We need a six-axis collaborative robot arm for small workshops that load machines and pack parts beside their people. It has to carry 5 kg at 850 mm from the base's axis, turn every joint at half a turn a second and come back to a point within ±0.05 mm. Base and wrists need a full turn either way from zero. One fitter puts it on the bench, so keep it under 25 kg. If the power fails it must hold its load, yet someone who is pinned must be able to push it away by hand. Expect dust and splashes: IP54.

It runs from our 48 V control box, at about 200 W in normal use. Our benches have four M8 threads on a 132 mm circle and two 8 mm locating pins on the same circle. The tool face is ISO 9409-1-50-4-M6, with an eight-pin M8 socket giving 24 V and signals, and the arm must sense force and twist there. Customers also want an air hose, in the usual size 21 corrugated conduit (28.5 mm outside), led from the bench to the tool. That kit has to go on without drilling the arm, and its tool end should open without tools.

We plan 4,000 a year and want parts and assembly under €7,000 an arm. We are a machining and assembly shop: any tool we pay for must earn itself back within two years, and a technician must be able to swap a joint at the customer's with hand keys in an hour.

# The design

## What the load asks of the shoulder

The worst case is the arm stretched level. The payload alone asks 5 × 9.81 × 0.85 = 42 N m. With the arm's own weight I estimate 104 N m, still to be confirmed by weighing. Half a turn a second is 30 rpm.

An upper arm of 425 mm and a forearm of 392.2 put wrist 1 at 817 mm. With the tool pointing down, wrist 2 adds 99.7 outward, and its axis lies 133.3 sideways. The tool face then reaches √(917² + 133²) = 927 mm, which leaves room to bend the elbow at 850.

## Six joints from two modules

| Choice | Taken | Rejected, and why |
|---|---|---|
| Links | side by side, each joint held from one side | forks: their cheeks stop a full turn |
| Joint sizes | large on axes 1 to 3, small on the wrists | large everywhere: gears and motors add 3 × 1.38 = 4.1 kg beyond 0.8 m, at least 33 N m more at the shoulder, so 137 against the 111 it can hold |
| Gear | strain wave, 101:1 | planetary with 1 arcminute of play: 0.25 mm at 850 mm |
| Wires | twisted through hollow shafts | slip rings: they buy endless turning, which nobody asks for |
| Large housings | cast | milled: each starts as a block of nearly 5 kg |

Two modules also serve the cost aim: three joints share each gear, motor, board and lid. The price is an elbow and a base joint stronger than they need to be.

At 30 rpm the motors run at 3,030 rpm. The large one then generates 0.12 × 317 = 38 V, which leaves 10 V of the 48 to drive current.

| Axis | Payload asks | Continuous | Peak | Brake slips at |
|---|---|---|---|---|
| Base | acceleration only | 111 N m | 150 | about 205 |
| Shoulder | 42 (104 with the arm) | 111 | 150 | about 205 |
| Elbow | 26, at 0.53 m | 111 | 150 | about 205 |
| Wrist 1 | 6.9, at 0.141 m | 14 | 28 | about 36 |
| Wrist 2 | 4.9, at 0.1 m | 14 | 28 | about 36 |
| Wrist 3 | the tool's overhang | 14 | 28 | about 36 |

The large motor sets its limit: 1.3 × 101 − 20 of friction = 111 N m. In the wrists the gear's mean torque does. Crossed rollers inside each gear carry the tilting load, so no second output bearing is needed. A 20-bit encoder on each output resolves 0.005 mm at 850 mm.

## A brake that holds but gives way

A plain locking pin would hold, but nobody could push the arm off. So the pin catches a four-armed star that is squeezed between bronze washers on the motor shaft. At a friction of 0.15 the 500 N spring slips at 0.15 × 500 × 2 × 0.0135 × 101 = 205 N m, about twice what gravity asks. A shim, picked at a slip test, takes up the spread in friction. When power fails, the joint may turn up to 90/101 = 0.9° before an arm of the star meets the pin.

Pushing the stretched arm up means beating slip and weight together: (205 + 104) / 0.85 = 364 N at 850 mm, too much for someone pinned. No arm may ship before it has a hand release within reach of whoever is pinned, which works without power and keeps the freed arm from sinking onto that person. Still to be worked out are how a pull by hand reaches the brake pins under their closed lids, and what then bears the 104 N m at the shoulder.

## Housings, and how they part

Each housing is a barrel with a side port. Gear and motor enter from one end, electronics from the other. On a large one the rim slants from 62 mm over the port, whose own skin reaches 58, down to 18 at the back, level with the board, which opens the board to fingers from that side once the lid is off.

Large links meet in V-shaped flanges drawn together by two clamp halves and two M5 screws. At 4 N m a screw pulls 4 / (0.2 × 0.005) = 4 kN. At a friction of 0.15 the 15° flanks turn that into about 29 kN between the faces, against roughly 9 kN that a 200 N m bending moment tries to open. Two unevenly spaced dowels let a connection close one way only.

The wrists are 76 mm across. The same flange would leave a neck of 22 mm radius, just where the output's bolts sit, so there eight radial M3 screws hold a collar on a spigot.

The upper tube is 86 mm across with a 3 mm wall, the forearm tube 75. Their ends are bonded over 20 mm and clocked by a pin. In bending, 200 N m puts 200 / (π × 0.0404² × 0.02) = about 2 MPa of shear on the upper bond.

## Materials and processes

| Pieces | Material | Process |
|---|---|---|
| Six housings | aluminium A380 | die-cast with at least 1.2° of draft in the cores and 0.5 mm of stock on the end faces, turned, drilled, powder coated |
| Elbow piece | aluminium A356 | gravity die-cast round a sand core, as its cavity is wider than its mouths |
| Base, tubes, tube ends | 6061-T6 | turned, then milled or drilled, anodised |
| Clamp halves | 7075-T6 | forged, turned, milled, drilled |
| Output flanges; end plates | 7075-T6; 6061-T6 | turned, drilled; turned, milled, drilled |
| Hollow shafts | 42CrMo4 | turned from tube, milled, ground |
| Brake stars; washers | stainless 420; phosphor bronze | stamped |
| Rear plates, base cover | 5052-H32 | stamped |
| Lids; saddles, clips, end clamp; end sleeve | PP; PA6; TPE | injection-moulded |
| Flat rings; wear and slide rings | NBR; PTFE | compression-moulded; cut |
| Gaskets; thermal pads | foam; silicone | die-cut |
| Sensor housing; cross and tool flange | 6061-T6; 7075-T6 | turned, milled |
| Wrist holder; latches | 5052-H32; spring steel 301 | laser-cut, bent |

Dies pay best where one shape repeats: 12,000 large housings and 40,000 large clamp halves a year. Tubes and their ends come off our own lathes and need no die.

Gears, motors, bearings, encoders, solenoids, coil and wave springs, O-rings and screws are bought.

## Sealing the seams

A rubber band covers every connection. At a turning seam its lip runs on a PTFE ring. Lids and base cover close on foam gaskets, and the supply cable enters through a gland.

## Feeling the tool

The tool flange hangs on a cross with three spokes. Each spoke carries two shear bridges, one on top and one on its flank. Six readings give three forces and three moments.

## Wires inside, hose outside

Supply and data run from board to board through shafts, side ports and tubes. In the shafts, plastic sleeves keep them off the fast parts. Grommets grip them at each joint, so the twist stays on the free length. From the elbow on, the supply wires get thinner toward the tool, each stretch behind a fuse that it can bear. A full turn either way twists the base wires, so this needs a life test.

The conduit rests in three clips on strapped saddles. It slides and turns in their 31 mm bores. Only the end clamp grips it, on a rubber sleeve beside the tool, held shut by two spring latches made to open by hand. Its holder is a slit collar squeezed on the sensor housing, so nothing is drilled.

## Building and servicing

Each joint is built and run in on the bench. The arm then grows from the base outward: wires through, clamp or screws, bands, plugs, lids. The conduit kit comes last. To swap a joint, the technician takes off lids and bands, unplugs the wires and opens the connections on both sides.

## Check against the brief

| Target | Verdict |
|---|---|
| 5 kg at 850 mm | to be tested: by estimate the shoulder needs 104 of its 111 N m, a thin margin |
| Half a turn a second | to be tested under full load |
| ±0.05 mm | to be tested |
| Full turn, base and wrists | missed with the conduit on; the joints alone allow it, and the wires' life is to be tested |
| Under 25 kg | met, 20.6 kg |
| Holds without power | met at standstill, on the estimated load: the shoulder slips at 205 N m against 104; how far the arm runs on if power fails at full speed must be worked out before release; each joint may first turn 0.9° (13 mm at 850 mm from the shoulder alone) |
| Can be pushed away | missed: slip alone takes 240 N at 850 mm, and more closer in; upward it is 364 N with the weight |
| Work beside people | not shown: the forces of a moving arm on a person are to be worked out, then measured, before any arm ships |
| IP54 | to be tested |
| 48 V, about 200 W | voltage met; power to be tested |
| Bench, tool face, socket | met: four 8.5 mm holes and two 8 mm pin holes on a 132 mm circle; four M6 on 50 mm round a 31.5 mm recess, with a 6 mm pin hole; M8 with eight pins for 24 V and signals |
| Force and twist sensing | to be tested at calibration |
| Air hose in size 21 conduit, fitted without drilling | met: 28.5 mm conduit in 31 mm bores, on straps and a squeezed collar |
| Tool end opened without tools | to be tested: the latches need no tool, but their force is not measured |
| Joint swap in an hour, with hand keys | time to be tested; missed on tools at wrists 1 and 2, whose power contacts must come out of their plug to pass the shaft; a plug that carries the 3 A of its fuse and passes whole through the sleeve's 9 mm bore and the rear plate's 8.5 mm hole is still to be found, and must replace it before boards are ordered |
| €7,000; tools paid back in two years | not costed; shared modules, cast housings and turned tubes serve them, but parts, assembly time and each tool's payback must be priced before tools are ordered |

The conduit is the weakest point. With two wrist axes at their ends together it is bent far too tightly, and with wrist 1 turned far round, holder and conduit meet the forearm. So the controller needs a setting for the fitted kit, under which it refuses those paths; the design doesn't have it yet. Where they begin is to be measured on the first arm with a conduit, and no kit may ship before these limits are set. Would the buyer accept less than a full turn at the wrists with the conduit on? The wrists have 14 N m each, so a heavy tool must sit close to the face. The model still lacks the hand release and the wrist plug that passes whole.

design.py (build123d, millimetres) builds the pieces and their assembly, and ends with product, the parts list, where each made piece names the folder of its shop programs. Its other words: bodies: what moves as one, the first standing still; joins: how the copies of a body hold; joints: a tree, each at 0 in the pose drawn; stops: copies that meet at the end of a range; couples: gears, screws, belts and cables; springs: their two ends; order: each copy with the way it comes from, and how far; show: about six seconds of the product at work; stands: false if it is held, hung or bolted down; mounted: what a wall, door or bench holds; carries: the load of its use; yearly: how many are made in a year; spec: the ratings, loads, sizes and flows of such a product; drives: what moves each axis; tools: tool points with their payload; harnesses: wires and cables with their ends, holds and runs, cut to length. Part 1 of 3:

FILE: design.py
"""Six-axis collaborative arm, 5 kg payload and 850 mm reach, with a conduit kit.

Pieces of a joint are drawn in the joint's frame: Z is its axis and points from the
output to the lid, X runs out through the side port, and the two meet at the origin.
"""
from functools import cache
from math import atan, cos, radians, sin, sqrt, tan
from types import SimpleNamespace

from build123d import *


# ---------------------------------------------------------------- axes and pose
SHOULDER_HEIGHT = 162.5
UPPER_ARM, FOREARM = 425, 392.2
UPPER_ARM_OFFSET, FOREARM_OFFSET, WRIST_OFFSET = 137.8, 7, 133.3  # sideways from axis 1
WRIST_2_TO_3, WRIST_3_TO_TOOL = 99.7, 99.6
GEAR_RATIO = 101
BASE_TURN, ARM_LEAN, FOREARM_RISE = -45, 33, 16
WRIST_1_TURN, WRIST_2_TURN, WRIST_3_TURN = -10, -122, -105
# Each joint turns once either way from its zero. There the arm lies level, the shoulder faces away from the base's cable,
# and the tool socket away from wrist 2
TRAVEL = 360
JOINT_ANGLES = (-BASE_TURN, ARM_LEAN - 90, FOREARM_RISE - ARM_LEAN - 90, WRIST_1_TURN + 90, WRIST_2_TURN, WRIST_3_TURN)

# ---------------------------------------------------------------- screws and fits
PITCH = {2: 0.4, 3: 0.5, 4: 0.7, 5: 0.8, 6: 1}
CLEARANCE = {2: 2.4, 3: 3.4, 4: 4.5, 5: 5.5}
CAP_HEAD = {2: 3.8, 3: 5.5, 4: 7, 5: 8.5}
HEX_KEY = {2: 1.5, 3: 2.5, 4: 3, 5: 4}
SLIP, BOND, SEAL_LIP = 0.03, 0.05, 0.4  # on the radius
CAM_FIT = {"Large": 0.009, "Small": 0.006}  # on the radius, with retaining compound: it swells the wave generator by 0.007 at most
JOURNAL_FIT, FLOATING_FIT, FIXED_FIT = 0.006, 0.004, -0.006  # bearing seats, on the radius: m5, H6 and N6
PILOT_FIT = 0.003  # h5 spigots that centre the wave generator: it runs true to the gear within 0.015
LEAD_IN = 0.4

# ---------------------------------------------------------------- the two joint sizes
LARGE = SimpleNamespace(
    name="Large", r=58, seam=62.9, band=12, face=68.9,
    rim=(18, 62), flank=20, crotch=3, lid_top=70, lid_round=14,
    post_r=49, posts=(45, 135, 225, 315), lid_post=12, lid_screw=8,
    # size 25 gear
    gear_r=55, ring_r=43, spline_r=31, roller=3.5, cam=(-55, -46), screw=4,
    output_z=-58, gear_z=(-52, -32), plate_z=(-29, -24), deck=7,
    gear_bolt_r=51, gear_bolts=range(0, 360, 30), gear_screw=35, gear_dowel=15,
    flange_bolt_r=36.5, flange_bolts=[11.25 + 22.5 * k for k in range(16)], flange_screw=14, pilot_r=32.5,
    # shaft and sealed 6805 bearings
    bearing=(25, 28.8, 37, 7), front_z=-63, rear_z=-33,
    bore_ring=(39, 1.5, 3.2), shaft_ring=(23.9, 1.2, 2.2),  # groove to DIN 472 and DIN 471, the ring's thickness and its wall
    shaft_bore=18, cam_seat=28, collar=31, rotor_seat=24, brake_seat=22, hub_seat=21, sleeve=(16, 13),
    # motor, board, brake and encoders
    stator_r=38, air_gap_r=23, stack=(-18, 4), end_turn=4.5, lead_r=31, bulkhead=(10, 13),
    board_z=16, board_r=53.5, lead_angle=255, window=(20, 28),
    solenoid_r=25, solenoid_angle=180, washer_r=16, encoder_r=20, reader_angle=90,
    wave_strip=0.7, wave_force=500,  # the brake is set to slip at 200 N m on the joint; gravity asks 104
    # N m: motor without end, gear friction at speed, the gear's limit for mean torque, the controller's peak
    motor_torque=1.3, friction=20, gear_torque=140, peak=150, motor_amps=11,
    plate_r=30, grommet_x=44, grommet=(12, 2.7),  # its hole in the plate, and its free bore for bundles of 3.1 and 3.5
    plug_r=44, plugs=dict(J1=19, J2=33, J3=-19, J4=-33, J5=288, J6=165, J7=80, J8=238, J9=62),
    # free lengths: power and bus behind the shaft's and the port's grommet; the fused outlet; motor, brake and both encoders
    tails=((70, 85), (44, 65)), outlet_tail=72, leads=(62, 31, 37, 110),
)
SMALL = SimpleNamespace(
    name="Small", r=38, seam=46.3, band=7.1, face=53.4,
    rim=(14, 43), flank=14, crotch=4, lid_top=59, lid_round=12,
    post_r=29.5, posts=(60, 180, 300), lid_post=10, lid_screw=6,
    # size 14 gear
    gear_r=35, ring_r=25.5, spline_r=17.5, roller=2.3, cam=(-43, -37), screw=3,
    output_z=-46, gear_z=(-41, -27), plate_z=(-24.5, -21.5), deck=6,
    gear_bolt_r=32, gear_bolts=range(30, 360, 60), gear_screw=25, gear_dowel=0,
    flange_bolt_r=22, flange_bolts=range(0, 360, 45), flange_screw=10, pilot_r=18.5,
    # shaft and sealed 6803 bearings
    bearing=(17, 19.9, 26, 5), front_z=-49, rear_z=-28,
    bore_ring=(27.2, 1.2, 2.2), shaft_ring=(16.2, 1, 1.6),
    shaft_bore=12, cam_seat=19, collar=21, rotor_seat=16.5, brake_seat=15, hub_seat=14, sleeve=(11, 9),
    # motor, board, brake and encoders
    stator_r=25, air_gap_r=15, stack=(-16.5, -4.5), end_turn=3.5, lead_r=21, bulkhead=(0.5, 3),
    board_z=6, board_r=34, lead_angle=240, window=(14, 24),
    solenoid_r=19, solenoid_angle=135, washer_r=11, encoder_r=14, reader_angle=114,
    wave_strip=0.35, wave_force=130,  # the brake is set to slip at 36 N m on the joint
    motor_torque=0.35, friction=5, gear_torque=14, peak=28, motor_amps=2.5,
    plate_r=17, grommet_x=27.5, grommet=(8.5, 1.6),  # for bundles of 1.9 to 2.4
    plug_r=28, plugs=dict(J1=24, J2=44, J3=-24, J4=-44, J5=272, J6=160, J7=104, J8=207, J9=82),
    tails=((60, 70), (48, 65)), outlet_tail=70, leads=(52, 26, 27, 88),
)
GEAR_DOWEL, GEAR_DOWEL_PROUD, GEAR_DOWEL_HOLE = (3, 16), 3, 3.2
LEAD_WAY, PLUG_WAY, PLATE_SPIGOT = 4, 5.8, 1
GROOVE_PLAY, GROOVE_LAND, RING_WRAP = 0.05, 3, 330  # on each side of a retaining ring, the metal behind it, and its angle
FACE_SEAL, BEARING_SEAL = (0.8, 1.1, 0.6), (1, 1.4, 0.8)  # O-rings: cord, the groove's width and its depth
DIE_DRAFT = 1.2
TAPER = tan(radians(DIE_DRAFT))
CAST_STOCK = 0.5
WALL, SLEEVE_WALL, RIB = 2.5, 3, 6
PORT_RIBS, PORT_RIB, PORT_FLOOR = range(0, 180, 45), 2.5, 26
WINDOW_FOOT, TEE_REACH = -10, 110
LONG_PORT = WRIST_OFFSET - FOREARM_OFFSET - SMALL.face  # wrist 2
LID_WALL, LID_BEAD, LID_PLAY, LID_TAPER, LID_SKIRT, WELL_R = 1.8, 1.8, 0.3, 1.6, 2, 3.4
GASKET, GASKET_SQUEEZED, GASKET_WIDTH = 3, 2, 3.2  # closed-cell EPDM foam
LID_PANEL, LID_PANEL_ANGLES, LID_PANEL_Z = 0.7, (138, 162), (16.4, 38)  # the raised panel on the back of a wrist lid
BRIDGE_PAD, BRIDGE_PAD_R, BRIDGE_PAD_ANGLES = 3.5, (17, 39.5), (272, 356)  # between a large board's bridge and the bulkhead

# Heights over the top of the drive board
BOARD, BOARD_POST, REAR_PLATE = 1.6, 30, 1.5
SOLENOID_D, SOLENOID_H, PIN_D, PIN_HEAD, PIN_STROKE = 13, 12, 5, 7, 3
STUD_D, STUD_PITCH, STUD_L, SOLENOID_BOSS, SOLENOID_SEAT = 10, 1, 5, 15, -2  # its boss stays clear of the board
BRAKE_H, WASHER, STAR, NUT_SKIRT = 17.5, 1, 2, 1.5
WAVE_SPRING, WAVE_FREE, WAVE_TURNS, WAVES = 6, 9, 5, 3.5  # fitted and free height: 0.1 of wear or tolerance is 3% of the force
SHIM = 1.5  # for a friction of 0.15; the slip test picks it from 0.5 to 2 in steps of 0.1, which covers 0.21 to 0.125
KEY, KEY_WALL, NUT, NUT_PITCH, NUT_PILOT, RUN_OUT, SPANNER_HOLE, TRACK = 3, 0.6, 5, 0.5, 1.5, 1, (2, 3), 2
STAR_ARMS, STAR_ARM, STAR_PAST_PIN, WAVE_PRESS = 4, 5, 2, 0.1
PIN_SPRING = (0.35, 6.2, 3, 8)  # wire, outside, fitted and free length
SHIM_H, HUB_H = BRAKE_H - WAVE_SPRING - SHIM, BRAKE_H + 2 * WASHER + STAR + NUT_SKIRT
READER, READER_PITCH, READER_GAP, READER_TRAVEL = (5.5, 16), 11, 0.5, 1
STANDOFF_THREAD = 7
NOTCH, PRELOAD_ROOM, PRELOAD_STRIP, GROMMET_TAIL = 10, 1, 0.3, 5
ELBOW_GROMMET = 1.9  # free bore over the elbow's shaft, where the bundle is only 2.4 across

# V-flanges and their clamps; radii are measured in from the skin
NECK_LENGTH, LIP_IN, NECK_IN, LIP, V_ANGLE = 6, 13, 16, 2, 15
LIP_ROOT = LIP + (NECK_IN - LIP_IN) * tan(radians(V_ANGLE))
DOWEL_IN, DOWEL_D, DOWEL_L, DOWEL_DEPTH, THROAT_IN = 20, 4, 8, 5, 25
DOWEL_TIGHT, DOWEL_FREE = DOWEL_D - 0.02, DOWEL_D + 0.05
DOWEL_ANGLES = (0, 157.5)  # uneven, so that a connection closes one way only
PORT_BORE_R = 39.5
CLAMP_IN, CLAMP_WIDTH, CLAMP_GAP, CLAMP_SCREW_IN, CLAMP_SEAT, CLAMP_THREAD = 1.6, 11, 2, 7.8, 9, 11.5
WEAR_RING, WEAR_RING_WRAP, WEAR_RING_PLAY = 0.5, 359, 0.3
FLAT_RING, FLAT_RING_LIP, FLAT_RING_STRETCH = 1.4, 0.25, 0.4  # thickness, each lip's squeeze, and the stretch on the radius
SLIDE_RING, SLIDE_RING_WIDTH, MOUTH_BACK = 0.8, 1.3, 0.3
# Screwed wrist connections
SPIGOT_R, COLLAR_LENGTH, RADIAL_AT, RADIAL_HOLE = 33, 6.9, 3.3, 3.2
RADIAL_HEAD, RADIAL_HEAD_H, RADIAL_CONE = 5.5, 1.65, 6.3  # ISO 14581 M3: the head, its height, and its cone carried up to its top
SINK_D, HEAD_SUNK = 5.6, 0.2  # the countersink starts in a counterbore, so that the whole head lies under the wear ring
SINK_DEPTH = HEAD_SUNK + (RADIAL_CONE - SINK_D) / 2
RADIAL_SCREWS = [33 + 42 * k for k in range(8)]  # one wider gap, so that the holes meet one way only

# ---------------------------------------------------------------- base, tubes, elbow
FOOT_R, FOOT_H, BASE_BORE_R, BASE_DECK = 74.5, 20, 50, 14
BASE_TOP = SHOULDER_HEIGHT - LARGE.face
FOOT_BOLT_R, FOOT_HOLE, FOOT_BOLTS = 66, 8.5, range(45, 360, 90)
FOOT_PINS, FOOT_PIN_D, FOOT_PIN_DEPTH = (90, 270), 8, 9
RECESS_AT, RECESS_R, RECESS_FLARE, RECESS_Z = 66.8, 8.5, 48, 22.5  # takes ISO 7089 washers; the floor lies within a 12 mm cutter's reach
COVER_R, COVER, COVER_DEPTH, COVER_BOLT_R, COVER_BOLTS = 60, 1.5, 4, 55.5, range(20, 360, 90)
COVER_SEAL_R = 52.5
GLAND_Z, GLAND_SEAT, GLAND_SPOT, GLAND_THREAD = 18, 71, 30, 11  # the spot face takes a 19 mm socket
EARTH_AT, BASE_CABLE, SPLICE_AT, BASE_TIE_ANGLE = (0, 38.5), 9, (-20, -18), 300
UPPER_TUBE_R, FORE_TUBE_R, TUBE_WALL, TUBE_LAP = 43, 37.5, 3, 20
FLARE_RIM, FLARE_FOOT, FLARE, FLARE_BLENDS = 10, 21, 24, (4, 5)
KEY_PIN_AT, KEY_PIN_IN, KEYWAY_L, KEYWAY_IN, KEYWAY_W = 3.5, 1.5, 6, 0.9, DOWEL_D + 0.02  # in from the tube's end and skin
TIE_MOUNT, TIE_MOUNT_AT = (4.5, 5, 8), 5.5  # height, width and length; in the throat of a flange
ELBOW_R, ELBOW_FACE, ELBOW_WALL = 50, 67, 4.5
ELBOW_TOP = UPPER_ARM_OFFSET - FOREARM_OFFSET - LARGE.face
WRIST_END = 9
UPPER_TUBE = UPPER_ARM - 2 * (LARGE.face + FLARE)
FORE_TUBE = FOREARM - ELBOW_FACE - FLARE - SMALL.seam - WRIST_END

# ---------------------------------------------------------------- sensor flange, heights over the tool face
TOOL_R, TOOL_H, TOOL_PROUD, SENSOR_R = 31.5, 13, 6.5, 37.5  # ISO 9409-1-50-4-M6
TOOL_BOLT_R, TOOL_BOLTS, TOOL_RECESS, TOOL_PIN, TOOL_DEPTH = 25, range(45, 360, 90), 31.5, 6, 6
SENSOR_TOP = WRIST_3_TO_TOOL - SMALL.face
CROSS_Z, CROSS, CROSS_R, CROSS_RIM_R, CROSS_HUB_R, SPOKE = 16.6, 5, 31, 23.5, 12, 6
SPOKES, HUB_BOLT_R, LEDGE_BOLT_R = range(60, 360, 120), 7.5, 27.5
HUB_DOWELS, HUB_DOWEL_HOLE = range(0, 360, 120), DOWEL_D + 0.02
CROSS_BOLTS, TOOL_BOARD_BOLTS = range(30, 360, 60), range(0, 360, 120)
LEDGE_R, LEDGE_Z = 24, (CROSS_Z + CROSS, CROSS_Z + CROSS + 6)
TOOL_BOARD_R, TOOL_SEAL_Z, TOOL_GROOVE, TOOL_THREAD, HUB_THREAD = 31.4, 10, 0.9, 8, 6.5
GAUGE_R, GAUGE_WAY, GAUGE_WAY_D, GAUGE_PLUG_R = (CROSS_HUB_R + CROSS_RIM_R) / 2, 28, 6.5, 26.5
GAUGE, GAUGE_AT = (4.5, 4, 0.3), 16.5  # on the straight part of a spoke
TOOL_LEAD_ANGLE, TOOL_TIE_R, TOOL_PLUG_R = 45, 9, 26
SOCKET_Z, SOCKET_FLAT, SOCKET_FLAT_H = 35, 35, 13
SOCKET_LEAD, SOCKET_PLUG = [(-18, 0), (-9, -5), (-7, -14)], (6, -19)  # long enough to be crimped outside the housing

# ---------------------------------------------------------------- conduit kit
CONDUIT_D = 28.5
SADDLE, SADDLE_WALL, SADDLE_V = (30, 42, 13), 2.5, 20  # length, width, height over the tube
STRAP, STRAP_T = 20, 1.5
# The three clips on the tubes are guides: the conduit slides and turns in their smooth, bell-mouthed bores
CLIP_W, CLIP_R, CLIP_AXIS, CLIP_EAR, CLIP_GAP = 22, 19, 23, 22.5, 0.4
CLIP_BORE, CLIP_MOUTH = 31, 34
CLIP_FOOT_R, CLIP_FLOOR = 7, 2.5
# Each clip and the end clamp swivel on a bush, on which their screw is tight, and so line up with the conduit;
BUSH_D, BUSH_BORE, BUSH_PLAY = 5, 4.1, 0.1
# The wrist holder is a slit collar on the sensor housing. Its bent arm carries the end clamp beside the tool, where the conduit passes clear under wrist 2
HOLDER_Z, HOLDER_T, HOLDER_WALL, HOLDER_PLAY, HOLDER_ROUND = 13, 6, 5, 0.1, 2
HOLDER_ANGLE, END_CLAMP_SWIVEL = -51, 3
HOLDER_SLIT, HOLDER_EARS, HOLDER_SCREW_R = 4, (53, 14), 47.5  # the ears' reach and width
HOLDER_LUG, ARM_AT, ARM_WIDTH = (-8, 22), 68, 20  # the lug's two edges; the arm's middle from the axis
ARM_ROOT, ARM_BEND, ARM_BEND_R, ARM_LENGTH = -15, 120, 12, 66  # the length runs from the bend to the swivel
# The end clamp is shut on the end sleeve by two spring latches, which hook behind its dovetailed lips
END_CLAMP_W, END_CLAMP_R = 28, 19.5
CATCH, CATCH_ROUND, CATCH_SLOPE = (22, 25, 4.2), 1.6, 8  # a lip's length, reach and height; its edge; its undercut
LATCH_W, LATCH_T, LATCH_LEG = 20, 0.4, 3
LATCH_PRESS = 0.1  # each lip spreads the latch by this much
SLEEVE_NECK_R, SLEEVE_SQUEEZE, SLEEVE_PLAY = 16.5, 0.25, 0.2
SLEEVE_HEAD, SLEEVE_ROUND, SLEEVE_COLLAR = (19, 20), 7, (18, 6)  # radius and length
SLEEVE_FLOOR, SLEEVE_HOLE, SLEEVE_BEAD, SLEEVE_BEAD_AT = 4, 3.4, 0.6, 2.5  # the bead lies in the conduit's last groove
MOULD_DRAFT, SHUT_OFF = 1, 3.5
# The conduit's length and its way, from its loose end on the bench to each holder in turn. The bight on the bench is the slack for the base's two turns
CONDUIT_START, CONDUIT_HEADING, CONDUIT_RISE, HOSE_D = (-260, -400, 15), -156, 29, 3
CONDUIT = [
    (1140, [(-330, -490, 90), (-255, -590, 130), (-120, -590, 100), (-25, -500, 55), (35, -375, 20), (75, -240, 30), (125, -130, 100)]),
    (156, []),
    (720, [(112, -258, 387), (30, -282, 416), (-55, -274, 441), (-128, -232, 472), (-168, -165, 514), (-158, -93, 565), (-100, -47, 613)]),
    (750, [(74, -55, 672), (163, -28, 694), (231, 38, 705), (261, 129, 702), (244, 221, 682), (190, 293, 652), (114, 339, 614)])]


# ================================================================ drawing aids
def polar(r, angle):
    return r * cos(radians(angle)), r * sin(radians(angle))


def circle_of(r, angles):
    return [polar(r, a) for a in angles]


def broken(corners):
    """An outline in which each corner (r, z, c) is chamfered by c."""
    points = []
    for k, (r, z, *c) in enumerate(corners):
        here = Vector(r, z)
        near = [Vector(corners[k - 1][:2]), Vector(corners[(k + 1) % len(corners)][:2])]
        points += [tuple(here + (n - here).normalized() * c[0])[:2] for n in near] if c else [(r, z)]
    return points


def half_section(corners, plane=Plane.XZ, blends=()):
    """The sketch of a turned piece from its (radius, height) corners; a blend is a corner with its radius."""
    with BuildSketch(plane) as sketch:
        with BuildLine():
            Polyline(*broken(corners), close=True)
        make_face()
        for corner, radius in blends:
            fillet(sketch.vertices().sort_by_distance(corner)[0], radius)
    return sketch.sketch


def band(r0, r1, z0, z1):
    return [(r0, z0), (r1, z0), (r1, z1), (r0, z1)]


def turned(corners):
    with BuildPart() as piece:
        revolve(half_section(corners), Axis.Z)
    return piece.part


def holes(points, d, start, end, plane=Plane.XY):
    """Holes along the plane's normal, from one height to another."""
    with Locations(*[plane.location * Pos(x, y, (start + end) / 2) for x, y in points]):
        Cylinder(d / 2, abs(end - start), mode=Mode.SUBTRACT)


def tapped(points, d, start, end, plane=Plane.XY):
    """Blind threads, with the core hole two pitches deeper."""
    holes(points, d, start, end, plane)
    holes(points, d - PITCH[d], start, end + 2 * PITCH[d] * (1 if end > start else -1), plane)


def reamed(points, d, start, end, plane=Plane.XY):
    """Blind pin holes, with the drilled hole a little deeper."""
    holes(points, d, start, end, plane)
    holes(points, d - 0.2, start, end + (0.5 if end > start else -0.5), plane)


def radial(angle, z):
    """A plane whose normal points out from the Z axis."""
    return Plane(origin=(0, 0, z), x_dir=(0, 0, 1), z_dir=(*polar(1, angle), 0))


PORT = radial(0, 0)
PORT_SECTION = Plane(origin=(0, 0, 0), x_dir=(0, 0, 1), z_dir=(0, 1, 0))


def v_flange(r, z=0, way=1):
    """Lip and neck under a skin of radius r, from the mating face at z to the shoulder."""
    return [(r - LIP_IN, z, 0.3), (r - LIP_IN, z + way * LIP), (r - NECK_IN, z + way * LIP_ROOT), (r - NECK_IN, z + way * NECK_LENGTH)]


def dowel_places(r):
    return circle_of(r - DOWEL_IN, DOWEL_ANGLES)


def board_top(j):
    return j.board_z + BOARD


def lid_seat(j):
    return board_top(j) + BOARD_POST + REAR_PLATE + j.lid_post


def slant(j, low, high):
    """The plane that is `low` at the back of the barrel and `high` over the port."""
    tilt = atan((high - low) / (2 * j.r))
    return Plane(origin=(0, 0, (low + high) / 2), x_dir=(cos(tilt), 0, sin(tilt)), z_dir=(-sin(tilt), 0, cos(tilt)))


def reader_holes(r, angle):
    return [tuple(Vector(r, side * READER_PITCH / 2).rotate(Axis.Z, angle))[:2] for side in (-1, 1)]


def output_reader_r(j):
    return j.gear_bolt_r - 1


def motor_reader_r(j):
    return j.encoder_r + READER_GAP + READER[0] / 2


# ================================================================ housings
@cache
def tee(r, flank, crotch, reach=TEE_REACH):
    """A barrel along Z and a port along X of one radius; the blend widens from the crotch to the flanks."""
    faces, w, edge = [], sqrt(0.5), r + crotch
    for side in (1, -1):
        across, flat = Vector(0, side, 0), []
        for up in (1, -1):
            net = [[(x, side * y, up * t), (x, side * y, up * x), (t, side * y, up * x)] for x, y, t in ((r, 0, edge), (r, r, edge), (0, r, flank))]
            faces.append(Face.make_bezier_surface(net, [[a * b for a in (1, w, 1)] for b in (1, w, 1)]))
            flat.append(Edge.make_bezier(*net[2], weights=[1, w, 1]))
            for along, out in ((Vector(0, 0, up), Vector(1, 0, 0)), (Vector(1, 0, 0), Vector(0, 0, up))):
                quarter = Face.extrude(Edge.make_three_point_arc(out * r, (out + across) * r * w, across * r), along * reach)
                faces.append(quarter.split(Plane(along * flank, z_dir=along * r - out * (edge - flank)), Keep.TOP))
        faces.append(Face(Wire([*flat, Edge.make_line((0, side * r, flank), (0, side * r, -flank))])))
    faces.append(Face.extrude(Edge.make_three_point_arc((0, r, -reach), (-r, 0, -reach), (0, -r, -reach)), (0, 0, 2 * reach)))
    edges = Shell(faces).edges()
    for end in (Plane.XY.offset(reach), Plane.XY.offset(-reach), Plane.YZ.offset(reach)):
        faces.append(Face(Wire([e for e in edges if abs(end.to_local_coords(e @ 0.5).Z) < 0.001])))
    return Solid(Shell(faces))


def solenoid_pad(j):
    """How far the solenoid's boss is drawn out toward the motor sleeve."""
    return max(j.stator_r + 1 - SOLENOID_BOSS / 2 - j.solenoid_r, 0.2)


def lid_side_room(j):
    """The room round the motor sleeve, open toward the lid."""
    floor, top = j.plate_z[1] + j.deck, j.rim[1] + 1
    sleeve, roof = j.stator_r + SLEEVE_WALL, j.bulkhead[1]
    with BuildPart() as room:
        revolve(half_section([(0, top), (j.r - WALL, top), (j.r - WALL - (top - floor) * TAPER, floor),
                              (sleeve + (roof - floor) * TAPER, floor, 1), (sleeve, roof, 1), (0, roof)]), Axis.Z)
        with BuildSketch(Plane.XY.offset(j.board_z)):  # ribs that carry the board
            with Locations(*[Rot(0, 0, a) * Pos(j.post_r + 8, 0) for a in j.posts]):
                SlotCenterToCenter(16, RIB)
        extrude(amount=floor - j.board_z - 1, taper=-DIE_DRAFT, mode=Mode.SUBTRACT)
        pad, seat = solenoid_pad(j), board_top(j) + SOLENOID_SEAT
        with BuildSketch(Plane.XY.offset(seat)):  # leads the brake pin's load into the motor sleeve
            with Locations(Rot(0, 0, j.solenoid_angle) * Pos(j.solenoid_r + pad / 2, 0)):
                SlotCenterToCenter(pad, SOLENOID_BOSS)
        extrude(amount=roof - seat, taper=-3, mode=Mode.SUBTRACT)
        with BuildSketch(Plane.XY.offset(seat)):  # cored for the solenoid's thread
            with Locations(polar(j.solenoid_r, j.solenoid_angle)):
                Circle(STUD_D / 2 - 0.8)
        extrude(amount=j.bulkhead[0] - seat, taper=3)
        with BuildSketch(Plane.XY.offset(roof + 1)):  # way for the motor leads
            with Locations(polar(j.lead_r - 1, j.lead_angle)):
                Circle(3.5 if j is SMALL else 5.5)
        extrude(amount=j.bulkhead[0] - roof - 1, taper=3)
    return room.part


def gear_side_room(j):
    """The cored room for gear and motor, as cast."""
    mouth, deck, roof = -j.seam - CAST_STOCK, j.plate_z[1] - CAST_STOCK, j.bulkhead[0]
    gear, motor, shaft = j.gear_r - 0.3, j.stator_r - 0.3, j.rotor_seat / 2 + 2.5
    return turned([(0, mouth), (gear, mouth), (gear - (deck - mouth) * TAPER, deck), (motor, deck),
                   (motor - (roof - deck) * TAPER, roof, 0.5), (shaft, roof), (shaft - 0.2, j.bulkhead[1]), (0, j.bulkhead[1])])


def port_room(j, port):
    """The ribbed pockets of the side port and the window for the wires."""
    end = port + (NECK_LENGTH if j is LARGE else COLLAR_LENGTH) + CAST_STOCK
    bore = PORT_BORE_R if j is LARGE else SPIGOT_R - 0.7
    floor = PORT_FLOOR if j is LARGE else PORT_FLOOR - 8
    with BuildPart() as room:
        if j is LARGE:
            inner, outer, lean = j.r - LIP_IN + 1, j.r - 3, (end - floor) * TAPER
            revolve(half_section([(inner, end), (outer, end), (outer - lean, floor), (inner + lean, floor)], PORT_SECTION), Axis.X)
            for angle in PORT_RIBS:
                with BuildSketch(PORT.offset(end)):
                    Rectangle(2 * j.r, PORT_RIB, rotation=angle)
                extrude(amount=floor - end - 1, taper=-DIE_DRAFT, mode=Mode.SUBTRACT)
        revolve(half_section([(0, end), (bore, end), (bore - (end - floor) * TAPER, floor), (0, floor)], PORT_SECTION), Axis.X)
        if j is LARGE:
            with BuildSketch(PORT.offset(end)):  # bosses for the dowels
                with Locations(*dowel_places(j.r)):
                    Circle(DOWEL_D)
            extrude(amount=-22, taper=-DIE_DRAFT, mode=Mode.SUBTRACT)
        Cylinder(j.r, 4 * j.r, rotation=(0, 0, 180), mode=Mode.SUBTRACT)
        width, head = j.window
        with BuildSketch(PORT.offset(j.r + 1)):
            with Locations(((head + WINDOW_FOOT) / 2, 0)):
                RectangleRounded(head - WINDOW_FOOT, width, 5)
        extrude(amount=-7, taper=3)
    return room.part


def cast_neck(j, port):
    r, length = (j.r - LIP_IN, NECK_LENGTH) if j is LARGE else (j.r - CLAMP_IN, COLLAR_LENGTH)
    with BuildPart() as neck:
        with BuildSketch(PORT.offset(port + CAST_STOCK)):
            Circle(r + CAST_STOCK + 0.2)
        extrude(amount=length, taper=2)
    return neck.part


def housing_casting(j, port):
    with BuildPart() as casting:
        add(tee(j.r, j.flank, j.crotch))
        split(bisect_by=slant(j, *j.rim), keep=Keep.BOTTOM)
        split(bisect_by=Plane.XY.offset(-j.seam - CAST_STOCK), keep=Keep.TOP)
        split(bisect_by=PORT.offset(port + CAST_STOCK), keep=Keep.BOTTOM)
        add(cast_neck(j, port))
        for room in (lid_side_room(j), gear_side_room(j), port_room(j, port)):
            add(room, mode=Mode.SUBTRACT)
    return casting.part


def gear_seat(j):
    """The bored seats for gear and stator, from the mouth inward."""
    mouth = MOUTH_BACK - j.seam  # clears the next link's collar or clamp
    return [(j.gear_r + LEAD_IN, mouth), (j.gear_r, mouth + LEAD_IN), (j.gear_r, j.plate_z[1]),
            (j.stator_r + LEAD_IN, j.plate_z[1]), (j.stator_r, j.plate_z[1] + LEAD_IN), (j.stator_r, j.stack[1]), (j.stator_r - 2, j.stack[1])]


def slide_ring_seat(j):
    return [(j.r - SLIDE_RING_WIDTH, SLIDE_RING - j.seam), (j.r - SLIDE_RING_WIDTH, MOUTH_BACK - j.seam)]


def plug_way(j):
    """Where the output encoder's plug passes the deck."""
    return [polar(j.gear_bolt_r - 0.5, j.lead_angle)]


def make_housing(j, port):
    with BuildPart() as housing:
        add(housing_casting(j, port))
        cut = [(0, -j.seam - 1), (j.r + 1, -j.seam - 1), (j.r + 1, SLIDE_RING - j.seam), *slide_ring_seat(j), *gear_seat(j), (0, j.stack[1])]
        revolve(half_section(cut), Axis.Z, mode=Mode.SUBTRACT)
        if j is LARGE:
            cut = [(0, j.face + 1), (0, j.face), *v_flange(j.r, j.face, -1), (j.r + 1, port), (j.r + 1, j.face + 1)]
            revolve(half_section(cut, PORT_SECTION), Axis.X, mode=Mode.SUBTRACT)
            reamed(dowel_places(j.r), DOWEL_TIGHT, j.face, j.face - DOWEL_DEPTH, PORT)
        else:
            end, collar = port + COLLAR_LENGTH, j.r - CLAMP_IN
            cut = [(0, end + 1), (0, port), (SPIGOT_R, port), (SPIGOT_R, end, 0.3), (collar, end), (collar, port), (j.r + 1, port), (j.r + 1, end + 1)]
            revolve(half_section(cut, PORT_SECTION), Axis.X, mode=Mode.SUBTRACT)
            countersinks(PORT.location * Pos(0, 0, port))
        for places, d in ((gear_holes(j), j.screw), (plug_way(j), PLUG_WAY), (gear_dowel_place(j), GEAR_DOWEL_HOLE)):
            holes(places, d, j.plate_z[1], j.plate_z[1] + j.deck + 1)
        tapped(circle_of(j.post_r, j.posts), 3, j.board_z, j.board_z - 7)
        holes([polar(j.solenoid_r, j.solenoid_angle)], STUD_D, j.board_z, j.bulkhead[0])
    return housing.part


def countersinks(seat):
    """The ring of countersunk holes in a collar that stands on the seat."""
    hole, mouth, cone = RADIAL_HOLE / 2, SINK_D / 2, SMALL.r - CLAMP_IN - SINK_DEPTH
    sink = turned([(0, SPIGOT_R - 1), (hole, SPIGOT_R - 1), (hole, cone - mouth + hole), (mouth, cone), (mouth, SMALL.r), (0, SMALL.r)])
    with Locations(*[seat * radial(a, RADIAL_AT).location for a in RADIAL_SCREWS]):
        add(sink, mode=Mode.SUBTRACT)


def radial_threads(z):
    for angle in RADIAL_SCREWS:
        tapped([(0, 0)], 3, SPIGOT_R, SPIGOT_R - 5.8, radial(angle, z))


# ================================================================ lids and seals
def oval(j, r, low, high):
    """A slanted section that is a circle of radius r when seen along the axis."""
    plane = slant(j, low, high)
    return Wire([Edge.make_ellipse(r / plane.z_dir.Z + 0.001, r, plane)])


def dome(j, wall, lift):
    """The lid's dome from `lift` over the rim, or the room `wall` inside it."""
    low, high = (z + lift for z in j.rim)
    r, top, corner = j.r + LID_PLAY - wall, j.lid_top - wall, j.lid_round - wall
    nose = min(corner, 0.8 * (top - high))
    sections = []
    for angle in range(5, 81, 15):
        drop = 1 - sin(radians(angle)) / sin(radians(80))
        sections.append(oval(j, r - LID_TAPER - corner * (1 - cos(radians(angle))), top - corner * drop, top - nose * drop))
    side, crown = Solid.make_loft([oval(j, r, low, high), sections[0]], ruled=True), Solid.make_loft(sections)
    seam = sections[0].edge().arc_center
    return Solid(Shell([f for f in side.faces() + crown.faces() if f.geom_type != GeomType.PLANE or (f.center() - seam).length > 0.1]))


def collar(j, r0, lift0, r1, lift1):
    return Solid.make_loft([oval(j, r, *(z + lift for z in j.rim)) for r, lift in ((r0, lift0), (r1, lift1))], ruled=True)


def wells(j, r, floor):
    with BuildPart() as cut:
        with BuildSketch(Plane.XY.offset(floor)):
            with Locations(*[Rot(0, 0, a) * Pos(j.post_r + 5, 0) for a in j.posts]):
                SlotCenterToCenter(10, 2 * r)
        extrude(amount=15, taper=-3)
    return cut.part


def lid_outside(j):
    with BuildPart() as outside:
        add(dome(j, 0, 2))
        add(wells(j, WELL_R, lid_seat(j) + LID_WALL), mode=Mode.SUBTRACT)
        add(collar(j, j.r + LID_BEAD, -LID_SKIRT, j.r + LID_BEAD - 0.4, 2.4))
        add(collar(j, j.r + LID_BEAD - 0.4, 2.4, j.r + LID_PLAY + 0.1, 3.8))
        if j is SMALL:
            (start, end), (low, high), r = LID_PANEL_ANGLES, LID_PANEL_Z, j.r + LID_PLAY + LID_PANEL
            panel = half_section([(r - 4, low), (r, low), (r - 1.1, high), (r - 4, high + 1)])
            revolve(Rot(0, 0, start) * panel, Axis.Z, end - start)
    return outside.part


def lid_room(j):
    with BuildPart() as room:
        add(dome(j, LID_WALL, 0))
        add(wells(j, WELL_R + 1.4, lid_seat(j)), mode=Mode.SUBTRACT)
        add(collar(j, j.r + LID_PLAY + 0.1, -LID_SKIRT - 1, j.r + LID_PLAY, GASKET_SQUEEZED / slant(j, *j.rim).z_dir.Z))
    return room.part


def make_lid(j):
    with BuildPart() as lid:
        add(lid_outside(j))
        add(lid_room(j), mode=Mode.SUBTRACT)
        holes(circle_of(j.post_r, j.posts), CLEARANCE[3], lid_seat(j) - 1, j.lid_top)
    return lid.part


def make_lid_gasket(j):
    short = j.r + LID_PLAY
    long = short / slant(j, *j.rim).z_dir.Z
    with BuildPart() as gasket:
        with BuildSketch():
            Ellipse(long, short)
            Ellipse(long - GASKET_WIDTH, short - GASKET_WIDTH, mode=Mode.SUBTRACT)
        extrude(amount=GASKET)
    return gasket.part


def make_wear_ring(r, width):
    """A PTFE strip, wrapped round the connection."""
    with BuildPart() as ring:
        revolve(half_section(band(r - CLAMP_IN, r - CLAMP_IN + WEAR_RING, WEAR_RING_PLAY - width / 2, width / 2 - WEAR_RING_PLAY)), Axis.Z, WEAR_RING_WRAP)
    return ring.part


def flat_ring_section(r, width):
    """A band at its free size. Stretched on, the whole section moves out: it rides on the wear ring with two heels,
    and its two lips lie 0.6 to 0.9 under the skin, where the shoulders of the seam bend them back."""
    bore, edge = r - CLAMP_IN + WEAR_RING - FLAT_RING_STRETCH, width / 2 + FLAT_RING_LIP
    lip = [(bore + FLAT_RING, edge - 0.8), (bore + 0.5, edge), (bore + 0.2, edge), (bore + 0.6, edge - 0.8)]
    side = [*lip, (bore, edge - 1.2), (bore, edge - 2), (bore + 0.35, edge - 2.4)]
    return [(x, -z) for x, z in side[::-1]] + side


def make_flat_ring(r, width):
    return turned(flat_ring_section(r, width))


def make_slide_ring(j):
    """The PTFE face on which the flat ring's lip runs at a turning seam; its edge shows as a white line."""
    return turned(band(j.r - SLIDE_RING_WIDTH, j.r, 0, SLIDE_RING))


# ================================================================ structure
def clamp_section(r):
    inner, root, half = r - NECK_IN + 0.5, r - LIP_IN + 0.5, CLAMP_WIDTH / 2
    wide, narrow = (LIP + (r - LIP_IN - x) * tan(radians(V_ANGLE)) for x in (inner, root))
    return [(inner, -half), (r - CLAMP_IN, -half, 0.3), (r - CLAMP_IN, half, 0.3), (inner, half),
            (inner, wide), (root, narrow), (root, -narrow), (inner, -wide)]


def make_clamp_half(r):
    """One end takes a screw's head, the other the thread, so both halves are alike."""
    x, across = r - CLAMP_SCREW_IN, Plane.ZX
    with BuildPart() as clamp:
        revolve(half_section(clamp_section(r)), Axis.Z, 180)
        split(bisect_by=across.offset(CLAMP_GAP / 2), keep=Keep.TOP)
        holes([(0, x)], CLEARANCE[5], 0, CLAMP_SEAT, across)
        with BuildSketch(across.offset(CLAMP_SEAT)):
            with Locations((0, x + 5)):
                SlotCenterToCenter(10, CAP_HEAD[5] + 0.5, rotation=90)
        extrude(amount=r, mode=Mode.SUBTRACT)
        tapped([(0, -x)], 5, 0, CLAMP_GAP / 2 + CLAMP_THREAD, across)
    return clamp.part


def base_section():
    ceiling, throat = BASE_TOP - BASE_DECK, LARGE.r - THROAT_IN
    seal = COVER_DEPTH + GASKET_SQUEEZED
    return [(BASE_BORE_R, seal), (COVER_SEAL_R, seal), (COVER_SEAL_R, COVER_DEPTH),
            (COVER_R + 0.3, COVER_DEPTH), (COVER_R + 0.3, 0, LEAD_IN), (FOOT_R, 0, 0.8), (FOOT_R, FOOT_H),
            (LARGE.r, BASE_TOP - NECK_LENGTH), *v_flange(LARGE.r, BASE_TOP, -1)[::-1],
            (throat, BASE_TOP, 1), (throat, ceiling, 1), (BASE_BORE_R, ceiling)]


def recess_outline(inset=0):
    """A bolt recess on the X axis: its flank, its nose, and the other flank."""
    nose = Vector(RECESS_AT, 0) + Vector(polar(RECESS_R - inset, 90 + RECESS_FLARE))
    mouth = nose + Vector(polar(24, RECESS_FLARE))
    return [(mouth.X, mouth.Y), (nose.X, nose.Y), (RECESS_AT - RECESS_R + inset, 0), (nose.X, -nose.Y), (mouth.X, -mouth.Y)]


def make_base():
    with BuildSketch() as recess:
        with BuildLine():
            a, b, c, d, e = recess_outline()
            ThreePointArc(b, c, d)
            Polyline(d, e, a, b)
        make_face()
    with BuildPart() as base:
        revolve(half_section(base_section()), Axis.Z)
        for angle in FOOT_BOLTS:
            extrude(Pos(0, 0, RECESS_Z) * Rot(0, 0, angle) * recess.sketch, BASE_TOP, dir=(0, 0, 1), mode=Mode.SUBTRACT)
        holes(circle_of(FOOT_BOLT_R, FOOT_BOLTS), FOOT_HOLE, 0, RECESS_Z)
        reamed(circle_of(FOOT_BOLT_R, FOOT_PINS), FOOT_PIN_D, 0, FOOT_PIN_DEPTH)
        reamed(dowel_places(LARGE.r), DOWEL_TIGHT, BASE_TOP, BASE_TOP - DOWEL_DEPTH)
        tapped(circle_of(COVER_BOLT_R, COVER_BOLTS), 3, COVER_DEPTH, COVER_DEPTH + 8)
        holes([EARTH_AT], 4, BASE_TOP - BASE_DECK, BASE_TOP)
        holes([(0, 0)], GLAND_SPOT, GLAND_SEAT, FOOT_R + 1, radial(180, GLAND_Z))
        holes([(0, 0)], 16, GLAND_SEAT - GLAND_THREAD, GLAND_SEAT, radial(180, GLAND_Z))  # M16 x 1.5 cable gland
        holes([(0, 0)], 14.5, BASE_BORE_R - 2, GLAND_SEAT, radial(180, GLAND_Z))
    return base.part


def make_base_cover():
    with BuildPart() as cover:
        with BuildSketch():
            Circle(COVER_R)
        extrude(amount=COVER)
        holes(circle_of(COVER_BOLT_R, COVER_BOLTS), CLEARANCE[3], 0, COVER)
    return cover.part


def make_base_gasket():
    with BuildPart() as gasket:
        with BuildSketch():
            Circle(COVER_SEAL_R)
            Circle(COVER_SEAL_R - GASKET_WIDTH, mode=Mode.SUBTRACT)
        extrude(amount=GASKET)
    return gasket.part


def tube_seat(tube_r):
    return tube_r - TUBE_WALL + 0.4


def flare(r, tube_r):
    return [(r, FLARE_RIM), (tube_r, FLARE_FOOT)]


def flare_blends(r, tube_r):
    return list(zip(flare(r, tube_r), FLARE_BLENDS))


def tube_flange_section(r, tube_r):
    spigot, throat, end = tube_seat(tube_r) - BOND, r - THROAT_IN, FLARE + TUBE_LAP
    return [(throat, 0, 1), *v_flange(r), (r, NECK_LENGTH, 0.3), *flare(r, tube_r), (tube_r, FLARE),
            (spigot, FLARE), (spigot, end, 0.8), (spigot - 3, end, 0.5), (spigot - 3, FLARE - 4), (throat, FLARE_RIM)]


def key_pin_hole(tube_r, shoulder, angle=0):
    """The plane on a spigot from which its key pin's hole is drilled."""
    return radial(angle, shoulder + KEY_PIN_AT).offset(tube_seat(tube_r))


def key_pin_place(tube_r, shoulder, angle=0):
    return radial(angle, shoulder + KEY_PIN_AT).offset(tube_r - KEY_PIN_IN - DOWEL_L).location


def make_tube_flange(r, tube_r):
    with BuildPart() as flange:
        revolve(half_section(tube_flange_section(r, tube_r), blends=flare_blends(r, tube_r)), Axis.Z)
        reamed(dowel_places(r), DOWEL_FREE, 0, DOWEL_DEPTH)
        holes([(0, 0)], DOWEL_TIGHT, 0, -DOWEL_L, key_pin_hole(tube_r, FLARE))
    return flange.part


def tube_section(r, length):
    seat, bore, lap = tube_seat(r), r - TUBE_WALL, TUBE_LAP + 1
    return [(seat, 0, LEAD_IN), (r, 0), (r, length), (seat, length, LEAD_IN), (seat, length - lap), (bore, length - lap - 1), (bore, lap + 1), (seat, lap)]


def make_tube(r, length):
    """A keyway in each end clocks the bonded end pieces, so that axes 2, 3 and 4 are parallel."""
    with BuildPart() as tube:
        revolve(half_section(tube_section(r, length)), Axis.Z)
        with BuildSketch(Plane.XY, Plane.XY.offset(length - KEYWAY_L)):
            with Locations((r - KEYWAY_IN, 0)):
                RectangleRounded(2 * TUBE_WALL, KEYWAY_W, 1, align=(Align.MAX, Align.CENTER))
        extrude(amount=KEYWAY_L, mode=Mode.SUBTRACT)
    return tube.part


def wrist_end_section():
    spigot, end = tube_seat(FORE_TUBE_R) - BOND, WRIST_END + TUBE_LAP
    return [(23, 0, 1), (SPIGOT_R - SLIP, 0, 0.3), (SPIGOT_R - SLIP, SMALL.band), (FORE_TUBE_R, SMALL.band), (FORE_TUBE_R, WRIST_END),
            (spigot, WRIST_END), (spigot, end, 0.8), (spigot - 3, end, 0.5), (spigot - 3, WRIST_END + 5), (23, SMALL.band)]


def make_wrist_end():
    with BuildPart() as end:
        revolve(half_section(wrist_end_section()), Axis.Z)
        radial_threads(RADIAL_AT)
        holes([(0, 0)], DOWEL_TIGHT, 0, -DOWEL_L, key_pin_hole(FORE_TUBE_R, WRIST_END, 180))
    return end.part


def bend(wall):
    """The elbow's quarter turn between its two shoulders, or the room `wall` inside it."""
    x, z = ELBOW_FACE - NECK_LENGTH, ELBOW_TOP - NECK_LENGTH
    r0, r1, sections = LARGE.r - wall, ELBOW_R - wall, []
    for angle in range(0, 91, 10):
        c, s = polar(1, angle)
        inner, outer = Vector(x - (x - r0) * c, 0, z - (z - r1) * s), Vector(x - (x + r0) * c, 0, z - (z + r1) * s)
        across = (inner - outer).normalized()
        sections.append(Wire.make_circle((inner - outer).length / 2, Plane((inner + outer) / 2, x_dir=across, z_dir=across.cross(Vector(0, 1, 0)))))
    return Solid.make_loft(sections)


def elbow_core(prints=1):
    with BuildPart() as core:
        add(bend(ELBOW_WALL))
        split(bisect_by=Plane.XY.offset(ELBOW_TOP - NECK_LENGTH - 5), keep=Keep.BOTTOM)
        split(bisect_by=PORT.offset(ELBOW_FACE - NECK_LENGTH - 5), keep=Keep.BOTTOM)
        for plane, face, r in ((Plane.XY, ELBOW_TOP, LARGE.r), (PORT, ELBOW_FACE, ELBOW_R)):
            with BuildSketch(plane.offset(face + prints)):
                Circle(r - THROAT_IN + 1)
            extrude(amount=-prints - 15)
    return core.part


def make_elbow():
    with BuildPart() as elbow:
        add(bend(0))
        for face, r, plane, axis in ((ELBOW_TOP, LARGE.r, Plane.XZ, Axis.Z), (ELBOW_FACE, ELBOW_R, PORT_SECTION, Axis.X)):
            revolve(half_section([(0, face), *v_flange(r, face, -1), (0, face - NECK_LENGTH)], plane), axis)
        add(elbow_core(), mode=Mode.SUBTRACT)
        reamed(dowel_places(LARGE.r), DOWEL_TIGHT, ELBOW_TOP, ELBOW_TOP - DOWEL_DEPTH)
        reamed(dowel_places(ELBOW_R), DOWEL_TIGHT, ELBOW_FACE, ELBOW_FACE - DOWEL_DEPTH, PORT)
    return elbow.part


# ================================================================ made pieces inside a joint
def bearing_seal_z(j):
    return j.front_z + j.bearing[3] / 2


def bearing_seal_groove(j):
    (_, width, depth), r, z = BEARING_SEAL, j.bearing[2] / 2, bearing_seal_z(j)
    return band(r - 1, r + depth, z - width / 2, z + width / 2)


def output_flange_section(j):
    face, seat, top = -j.face, j.bearing[2] / 2 + FLOATING_FIT, j.output_z + 1.5
    sleeve, floor = j.sleeve[0] / 2 + BOND, j.front_z - PRELOAD_ROOM
    if j is LARGE:
        outside = [*v_flange(j.r, face)[:3], (j.r - NECK_IN, j.output_z)]
    else:
        end = face + COLLAR_LENGTH
        outside = [(SPIGOT_R - SLIP, face, 0.3), (SPIGOT_R - SLIP, end), (j.ring_r, end), (j.ring_r - 0.6, j.output_z)]
    return [(sleeve, face, 0.3), *outside, (j.pilot_r - PILOT_FIT, j.output_z), (j.pilot_r - PILOT_FIT, top, 0.3), (seat, top, LEAD_IN),
            (seat, floor), (sleeve, floor, 0.3)]


def flange_screw_seat(j):
    return j.screw + 0.4 - j.face


def make_output_flange(j):
    bolts = circle_of(j.flange_bolt_r, j.flange_bolts)
    with BuildPart() as flange:
        revolve(half_section(output_flange_section(j)), Axis.Z)
        revolve(half_section(bearing_seal_groove(j)), Axis.Z, mode=Mode.SUBTRACT)
        holes(bolts, CLEARANCE[j.screw], -j.face, j.output_z)
        holes(bolts, CAP_HEAD[j.screw] + 0.5, -j.face, flange_screw_seat(j))
        if j is LARGE:
            reamed(dowel_places(j.r), DOWEL_FREE, -j.face, DOWEL_DEPTH - j.face)
        else:
            radial_threads(RADIAL_AT - j.face)
    return flange.part


def rim_r(j):
    """The bore of the flexspline's rim, which centres the end plate."""
    return j.ring_r + 2


def bore_ring_z(j):
    return j.rear_z - j.bore_ring[1]


def shaft_ring_z(j):
    return j.rear_z + j.bearing[3]


def bore_groove(j):
    (groove, thick, _), z = j.bore_ring, bore_ring_z(j)
    return band(j.bearing[2] / 2 - 1, groove / 2, z - GROOVE_PLAY, z + thick + GROOVE_PLAY)


def shaft_groove(j):
    (groove, thick, _), z = j.shaft_ring, shaft_ring_z(j)
    return band(groove / 2, j.bearing[0] / 2 + 1, z - GROOVE_PLAY, z + thick + GROOVE_PLAY)


def end_plate_section(j):
    seat, (low, high) = j.bearing[2] / 2 + FIXED_FIT, j.plate_z
    lip, pilot, edge = j.rear_z + j.bearing[3], rim_r(j) - PILOT_FIT, j.gear_r - 0.2
    mouth = bore_ring_z(j) - GROOVE_LAND
    return [(seat, mouth, LEAD_IN), (seat + 3, mouth, LEAD_IN), (seat + 3, low - PLATE_SPIGOT), (pilot, low - PLATE_SPIGOT, 0.3), (pilot, low),
            (edge, low, 0.3), (edge, high, 0.6), (seat - 1.5, high), (seat - 1.5, lip), (seat, lip)]


def gear_holes(j):
    return circle_of(j.gear_bolt_r, j.gear_bolts)


def gear_dowel_place(j):
    return [polar(j.gear_bolt_r, j.gear_dowel)]


def gear_dowel_z(j):
    return j.plate_z[1] + GEAR_DOWEL_PROUD - GEAR_DOWEL[1]


def gear_rim_cuts(j, low, high):
    """The bolt holes, and the open notch into which the output encoder's lead is laid."""
    holes(gear_holes(j), CLEARANCE[j.screw], low, high)
    with BuildSketch(Plane.XY.offset(low)) as notch:
        with Locations(Rot(0, 0, j.lead_angle) * Pos(j.gear_bolt_r + 3, 0)):
            SlotCenterToCenter(6, LEAD_WAY)
    extrude(notch.sketch, high - low, mode=Mode.SUBTRACT)


def make_end_plate(j):
    """Its bearing takes the wave generator's thrust both ways, between the lip and a retaining ring; compound keeps the warm seat tight."""
    with BuildPart() as plate:
        revolve(half_section(end_plate_section(j)), Axis.Z)
        revolve(half_section(bore_groove(j)), Axis.Z, mode=Mode.SUBTRACT)
        gear_rim_cuts(j, *j.plate_z)
        holes(gear_dowel_place(j), GEAR_DOWEL_HOLE, *j.plate_z)
    return plate.part

def shaft_steps(j):
    """Radius, start and end of each step of the shaft, and whether it is ground."""
    journal, nut = j.bearing[0] / 2 + JOURNAL_FIT, board_top(j) + HUB_H
    steps = [(journal, j.front_z + j.bearing[3], True), (j.cam_seat / 2 + CAM_FIT[j.name], j.cam[1], True), (j.collar / 2, j.cam[1] + 3, False),
             (j.cam_seat / 2, j.rear_z, False), (journal, j.stack[0], True), (j.rotor_seat / 2 - SLIP, board_top(j) + SHIM_H, False),
             (j.brake_seat / 2 - SLIP, nut, False), (j.hub_seat / 2, nut + NUT, False)]
    return [(r, start, end, ground) for (r, end, ground), start in zip(steps, [j.front_z, *(step[1] for step in steps)])]


def shaft_section(j, stock=0):
    corners = [(r + stock * ground, z) for r, start, end, ground in shaft_steps(j) for z in (start, end)]
    for k in (0, 2, -1):
        corners[k] = (*corners[k], 0.3 + stock * (k >= 0))
    return [(j.shaft_bore / 2, j.front_z), *corners, (j.shaft_bore / 2, corners[-1][1])]


def key_floor(j):
    return j.shaft_bore / 2 + KEY_WALL


def make_shaft(j):
    with BuildPart() as shaft:
        revolve(half_section(shaft_section(j)), Axis.Z)
        revolve(half_section(shaft_groove(j)), Axis.Z, mode=Mode.SUBTRACT)
        with BuildSketch(PORT.offset(key_floor(j))):  # keyway for the tabs of the friction washers
            with Locations((board_top(j) + BRAKE_H + 9, 0)):
                SlotCenterToCenter(20, KEY)
        extrude(amount=5, mode=Mode.SUBTRACT)
    return shaft.part


def make_friction_washer(j):
    with BuildSketch() as hole:
        Circle(j.brake_seat / 2 + 0.1)
        with Locations((key_floor(j) + 0.2, 0)):
            Rectangle(5, KEY - 0.3, align=(Align.MIN, Align.CENTER), mode=Mode.SUBTRACT)
        fillet([v for v in hole.vertices() if abs(v.Y) > 0.1], 0.25)
    with BuildPart() as washer:
        with BuildSketch():
            Circle(j.washer_r)
        extrude(amount=WASHER)
        extrude(hole.sketch, WASHER, mode=Mode.SUBTRACT)
    return washer.part


def brake_nut_section(j, core=0):
    bore, r = (j.hub_seat - core) / 2, j.encoder_r - TRACK - SLIP
    pilot, skirt = j.hub_seat / 2 + 0.02, j.brake_seat / 2 + 0.25
    return [(skirt, -NUT_SKIRT), (r, -NUT_SKIRT, 0.3), (r, NUT, 0.3), (bore, NUT), (bore, NUT_PILOT), (pilot, NUT_PILOT), (pilot, 0), (skirt, 0)]


def spanner_holes(j):
    return circle_of((j.hub_seat / 2 + j.encoder_r - TRACK) / 2, (0, 180))


def make_brake_nut(j):
    """Centred on the shaft and tight against its shoulder: its skirt holds the star down on the wave spring, and it carries the motor encoder's ring."""
    with BuildPart() as nut:
        revolve(half_section(brake_nut_section(j)), Axis.Z)
        holes(spanner_holes(j), SPANNER_HOLE[0], NUT, NUT - SPANNER_HOLE[1])
    return nut.part


def sleeve_length(j):
    return board_top(j) + HUB_H + NUT + j.face


def make_wire_sleeve(j):
    return turned(band(j.sleeve[1] / 2, j.sleeve[0] / 2, 0, sleeve_length(j)))


def make_brake_star(j):
    """Light and hardened: if power fails at full speed, the pin stops the large star's own 0.16 J with about 1000 N."""
    hub = j.washer_r + 0.5
    with BuildPart() as star:
        with BuildSketch() as outline:
            Circle(hub)
            with PolarLocations(0, STAR_ARMS):
                Rectangle(j.solenoid_r + STAR_PAST_PIN, STAR_ARM, align=(Align.MIN, Align.CENTER))
            fillet([v for v in outline.vertices() if Vector(v).length > j.solenoid_r], 1)
            fillet([v for v in outline.vertices() if Vector(v).length < hub + 0.01], 2.5)
            Circle(j.brake_seat / 2 + 0.05, mode=Mode.SUBTRACT)
        extrude(amount=STAR)
    return star.part


def make_rear_plate(j):
    hole, reader, to_reader = j.grommet[0], motor_reader_r(j), Rot(0, 0, j.reader_angle)
    with BuildPart() as plate:
        with BuildSketch() as outline:
            Circle(j.plate_r)
            for angle, reach, width in [*((a, j.post_r, 7.8) for a in j.posts), (0, j.grommet_x, hole + 5)]:
                with Locations(Rot(0, 0, angle) * Pos(reach / 2, 0)):
                    SlotCenterToCenter(reach, width)
            with Locations(to_reader * Pos(reader - 2, 0)):  # pad for the encoder's read head
                RectangleRounded(12, READER_PITCH + 7, 2)
            fillet([v for v in outline.vertices() if abs(Vector(v).length - j.plate_r) < 0.01], 1.5)
            with Locations((j.grommet_x, 0)):  # the port's wires are laid in from the side, with their plugs on
                Circle(hole / 2, mode=Mode.SUBTRACT)
                Rectangle(hole / 2, hole, align=(Align.CENTER, Align.MAX), mode=Mode.SUBTRACT)
            fillet([v for v in outline.vertices() if abs(abs(v.X - j.grommet_x) - hole / 4) < 0.01 and -hole < v.Y < 0], 0.8)
            for start in range(15, 360, 120):  # lightening slots
                SlotArc(Edge.make_circle(hole / 2 + 5, start_angle=start, end_angle=start + 90), 2.5, mode=Mode.SUBTRACT)
            with Locations(*[to_reader * Pos(reader, side * READER_PITCH / 2) for side in (-1, 1)]):
                SlotCenterToCenter(READER_TRAVEL, CLEARANCE[2], mode=Mode.SUBTRACT)
            with Locations(to_reader * Pos(j.encoder_r + READER_GAP / 2, 0)):  # window for the shim that sets the head's gap
                SlotCenterToCenter(2, 2, rotation=90, mode=Mode.SUBTRACT)
        extrude(amount=REAR_PLATE)
        holes([(0, 0)], hole, 0, REAR_PLATE)
        holes(circle_of(j.post_r, j.posts), 3.2, 0, REAR_PLATE)
    return plate.part


def make_drive_board(j):
    with BuildPart() as board:
        with BuildSketch():
            Circle(j.board_r)
            Circle(j.rotor_seat / 2 + 1.5, mode=Mode.SUBTRACT)
            with Locations(Pos(j.grommet_x + 1 + j.r / 2, 0), Rot(0, 0, j.lead_angle) * Pos(j.lead_r + 1 + j.r / 2, 0)):
                SlotCenterToCenter(j.r, NOTCH, mode=Mode.SUBTRACT)
            with Locations(Rot(0, 0, j.solenoid_angle) * Pos((j.solenoid_r + 5) / 2, 0)):  # clear of the brake solenoid
                SlotCenterToCenter(j.solenoid_r - 5, SOLENOID_D + 1, mode=Mode.SUBTRACT)
        extrude(amount=BOARD)
        holes(circle_of(j.post_r, j.posts), 3.2, 0, BOARD)
    return board.part


def make_thermal_pad():
    """Soft ceramic-filled silicone, 3 W/m K. Transistors, shunts and the board's copper press into it, and it leads
    their 6 W into the casting: the board stands 14 K over the housing."""
    start, end = BRIDGE_PAD_ANGLES
    with BuildPart() as pad:
        with BuildSketch() as outline:
            Circle(BRIDGE_PAD_R[1])
            Circle(BRIDGE_PAD_R[0], mode=Mode.SUBTRACT)
            Polygon((0, 0), *circle_of(LARGE.r, (start, end)), align=None, mode=Mode.INTERSECT)
            fillet(outline.vertices(), 2)
        extrude(amount=BRIDGE_PAD)
    return pad.part


# ================================================================ sensor flange
def sensor_housing_section():
    bore, ring, end = TOOL_R + 0.3, SMALL.r - CLAMP_IN, SENSOR_TOP + COLLAR_LENGTH
    return [(bore, TOOL_PROUD, 0.5), (SENSOR_R, TOOL_PROUD, 3), (SENSOR_R, SENSOR_TOP), (ring, SENSOR_TOP), (ring, end), (SPIGOT_R, end, 0.3),
            (SPIGOT_R, SENSOR_TOP), (bore, SENSOR_TOP), (bore, LEDGE_Z[1]), (LEDGE_R, LEDGE_Z[1]), (LEDGE_R, LEDGE_Z[0]),
            (CROSS_R + SLIP, LEDGE_Z[0]), (CROSS_R + SLIP, CROSS_Z + 1), (bore, CROSS_Z)]


def make_sensor_housing():
    with BuildPart() as housing:
        revolve(half_section(sensor_housing_section()), Axis.Z)
        countersinks(Pos(0, 0, SENSOR_TOP))
        holes(circle_of(LEDGE_BOLT_R, [*CROSS_BOLTS, *TOOL_BOARD_BOLTS]), 3, *LEDGE_Z)
        with BuildSketch(radial(180, SOCKET_Z).offset(SOCKET_FLAT)):
            Rectangle(SOCKET_FLAT_H, 2 * SENSOR_R)
        extrude(amount=5, mode=Mode.SUBTRACT)
        holes([(0, 0)], 8, TOOL_R - 1, SOCKET_FLAT, radial(180, SOCKET_Z))  # M8 x 0.5 for the tool socket
    return housing.part


def tool_flange_section():
    recess, groove = TOOL_RECESS / 2, TOOL_R - TOOL_GROOVE
    return [(0, TOOL_DEPTH), (recess, TOOL_DEPTH), (recess, 0, 0.5), (TOOL_R, 0, 0.6), (TOOL_R, TOOL_SEAL_Z - 1), (groove, TOOL_SEAL_Z - 1),
            (groove, TOOL_SEAL_Z + 1), (TOOL_R, TOOL_SEAL_Z + 1), (TOOL_R, TOOL_H, 0.5), (CROSS_HUB_R, TOOL_H), (CROSS_HUB_R, CROSS_Z, 0.3), (0, CROSS_Z)]
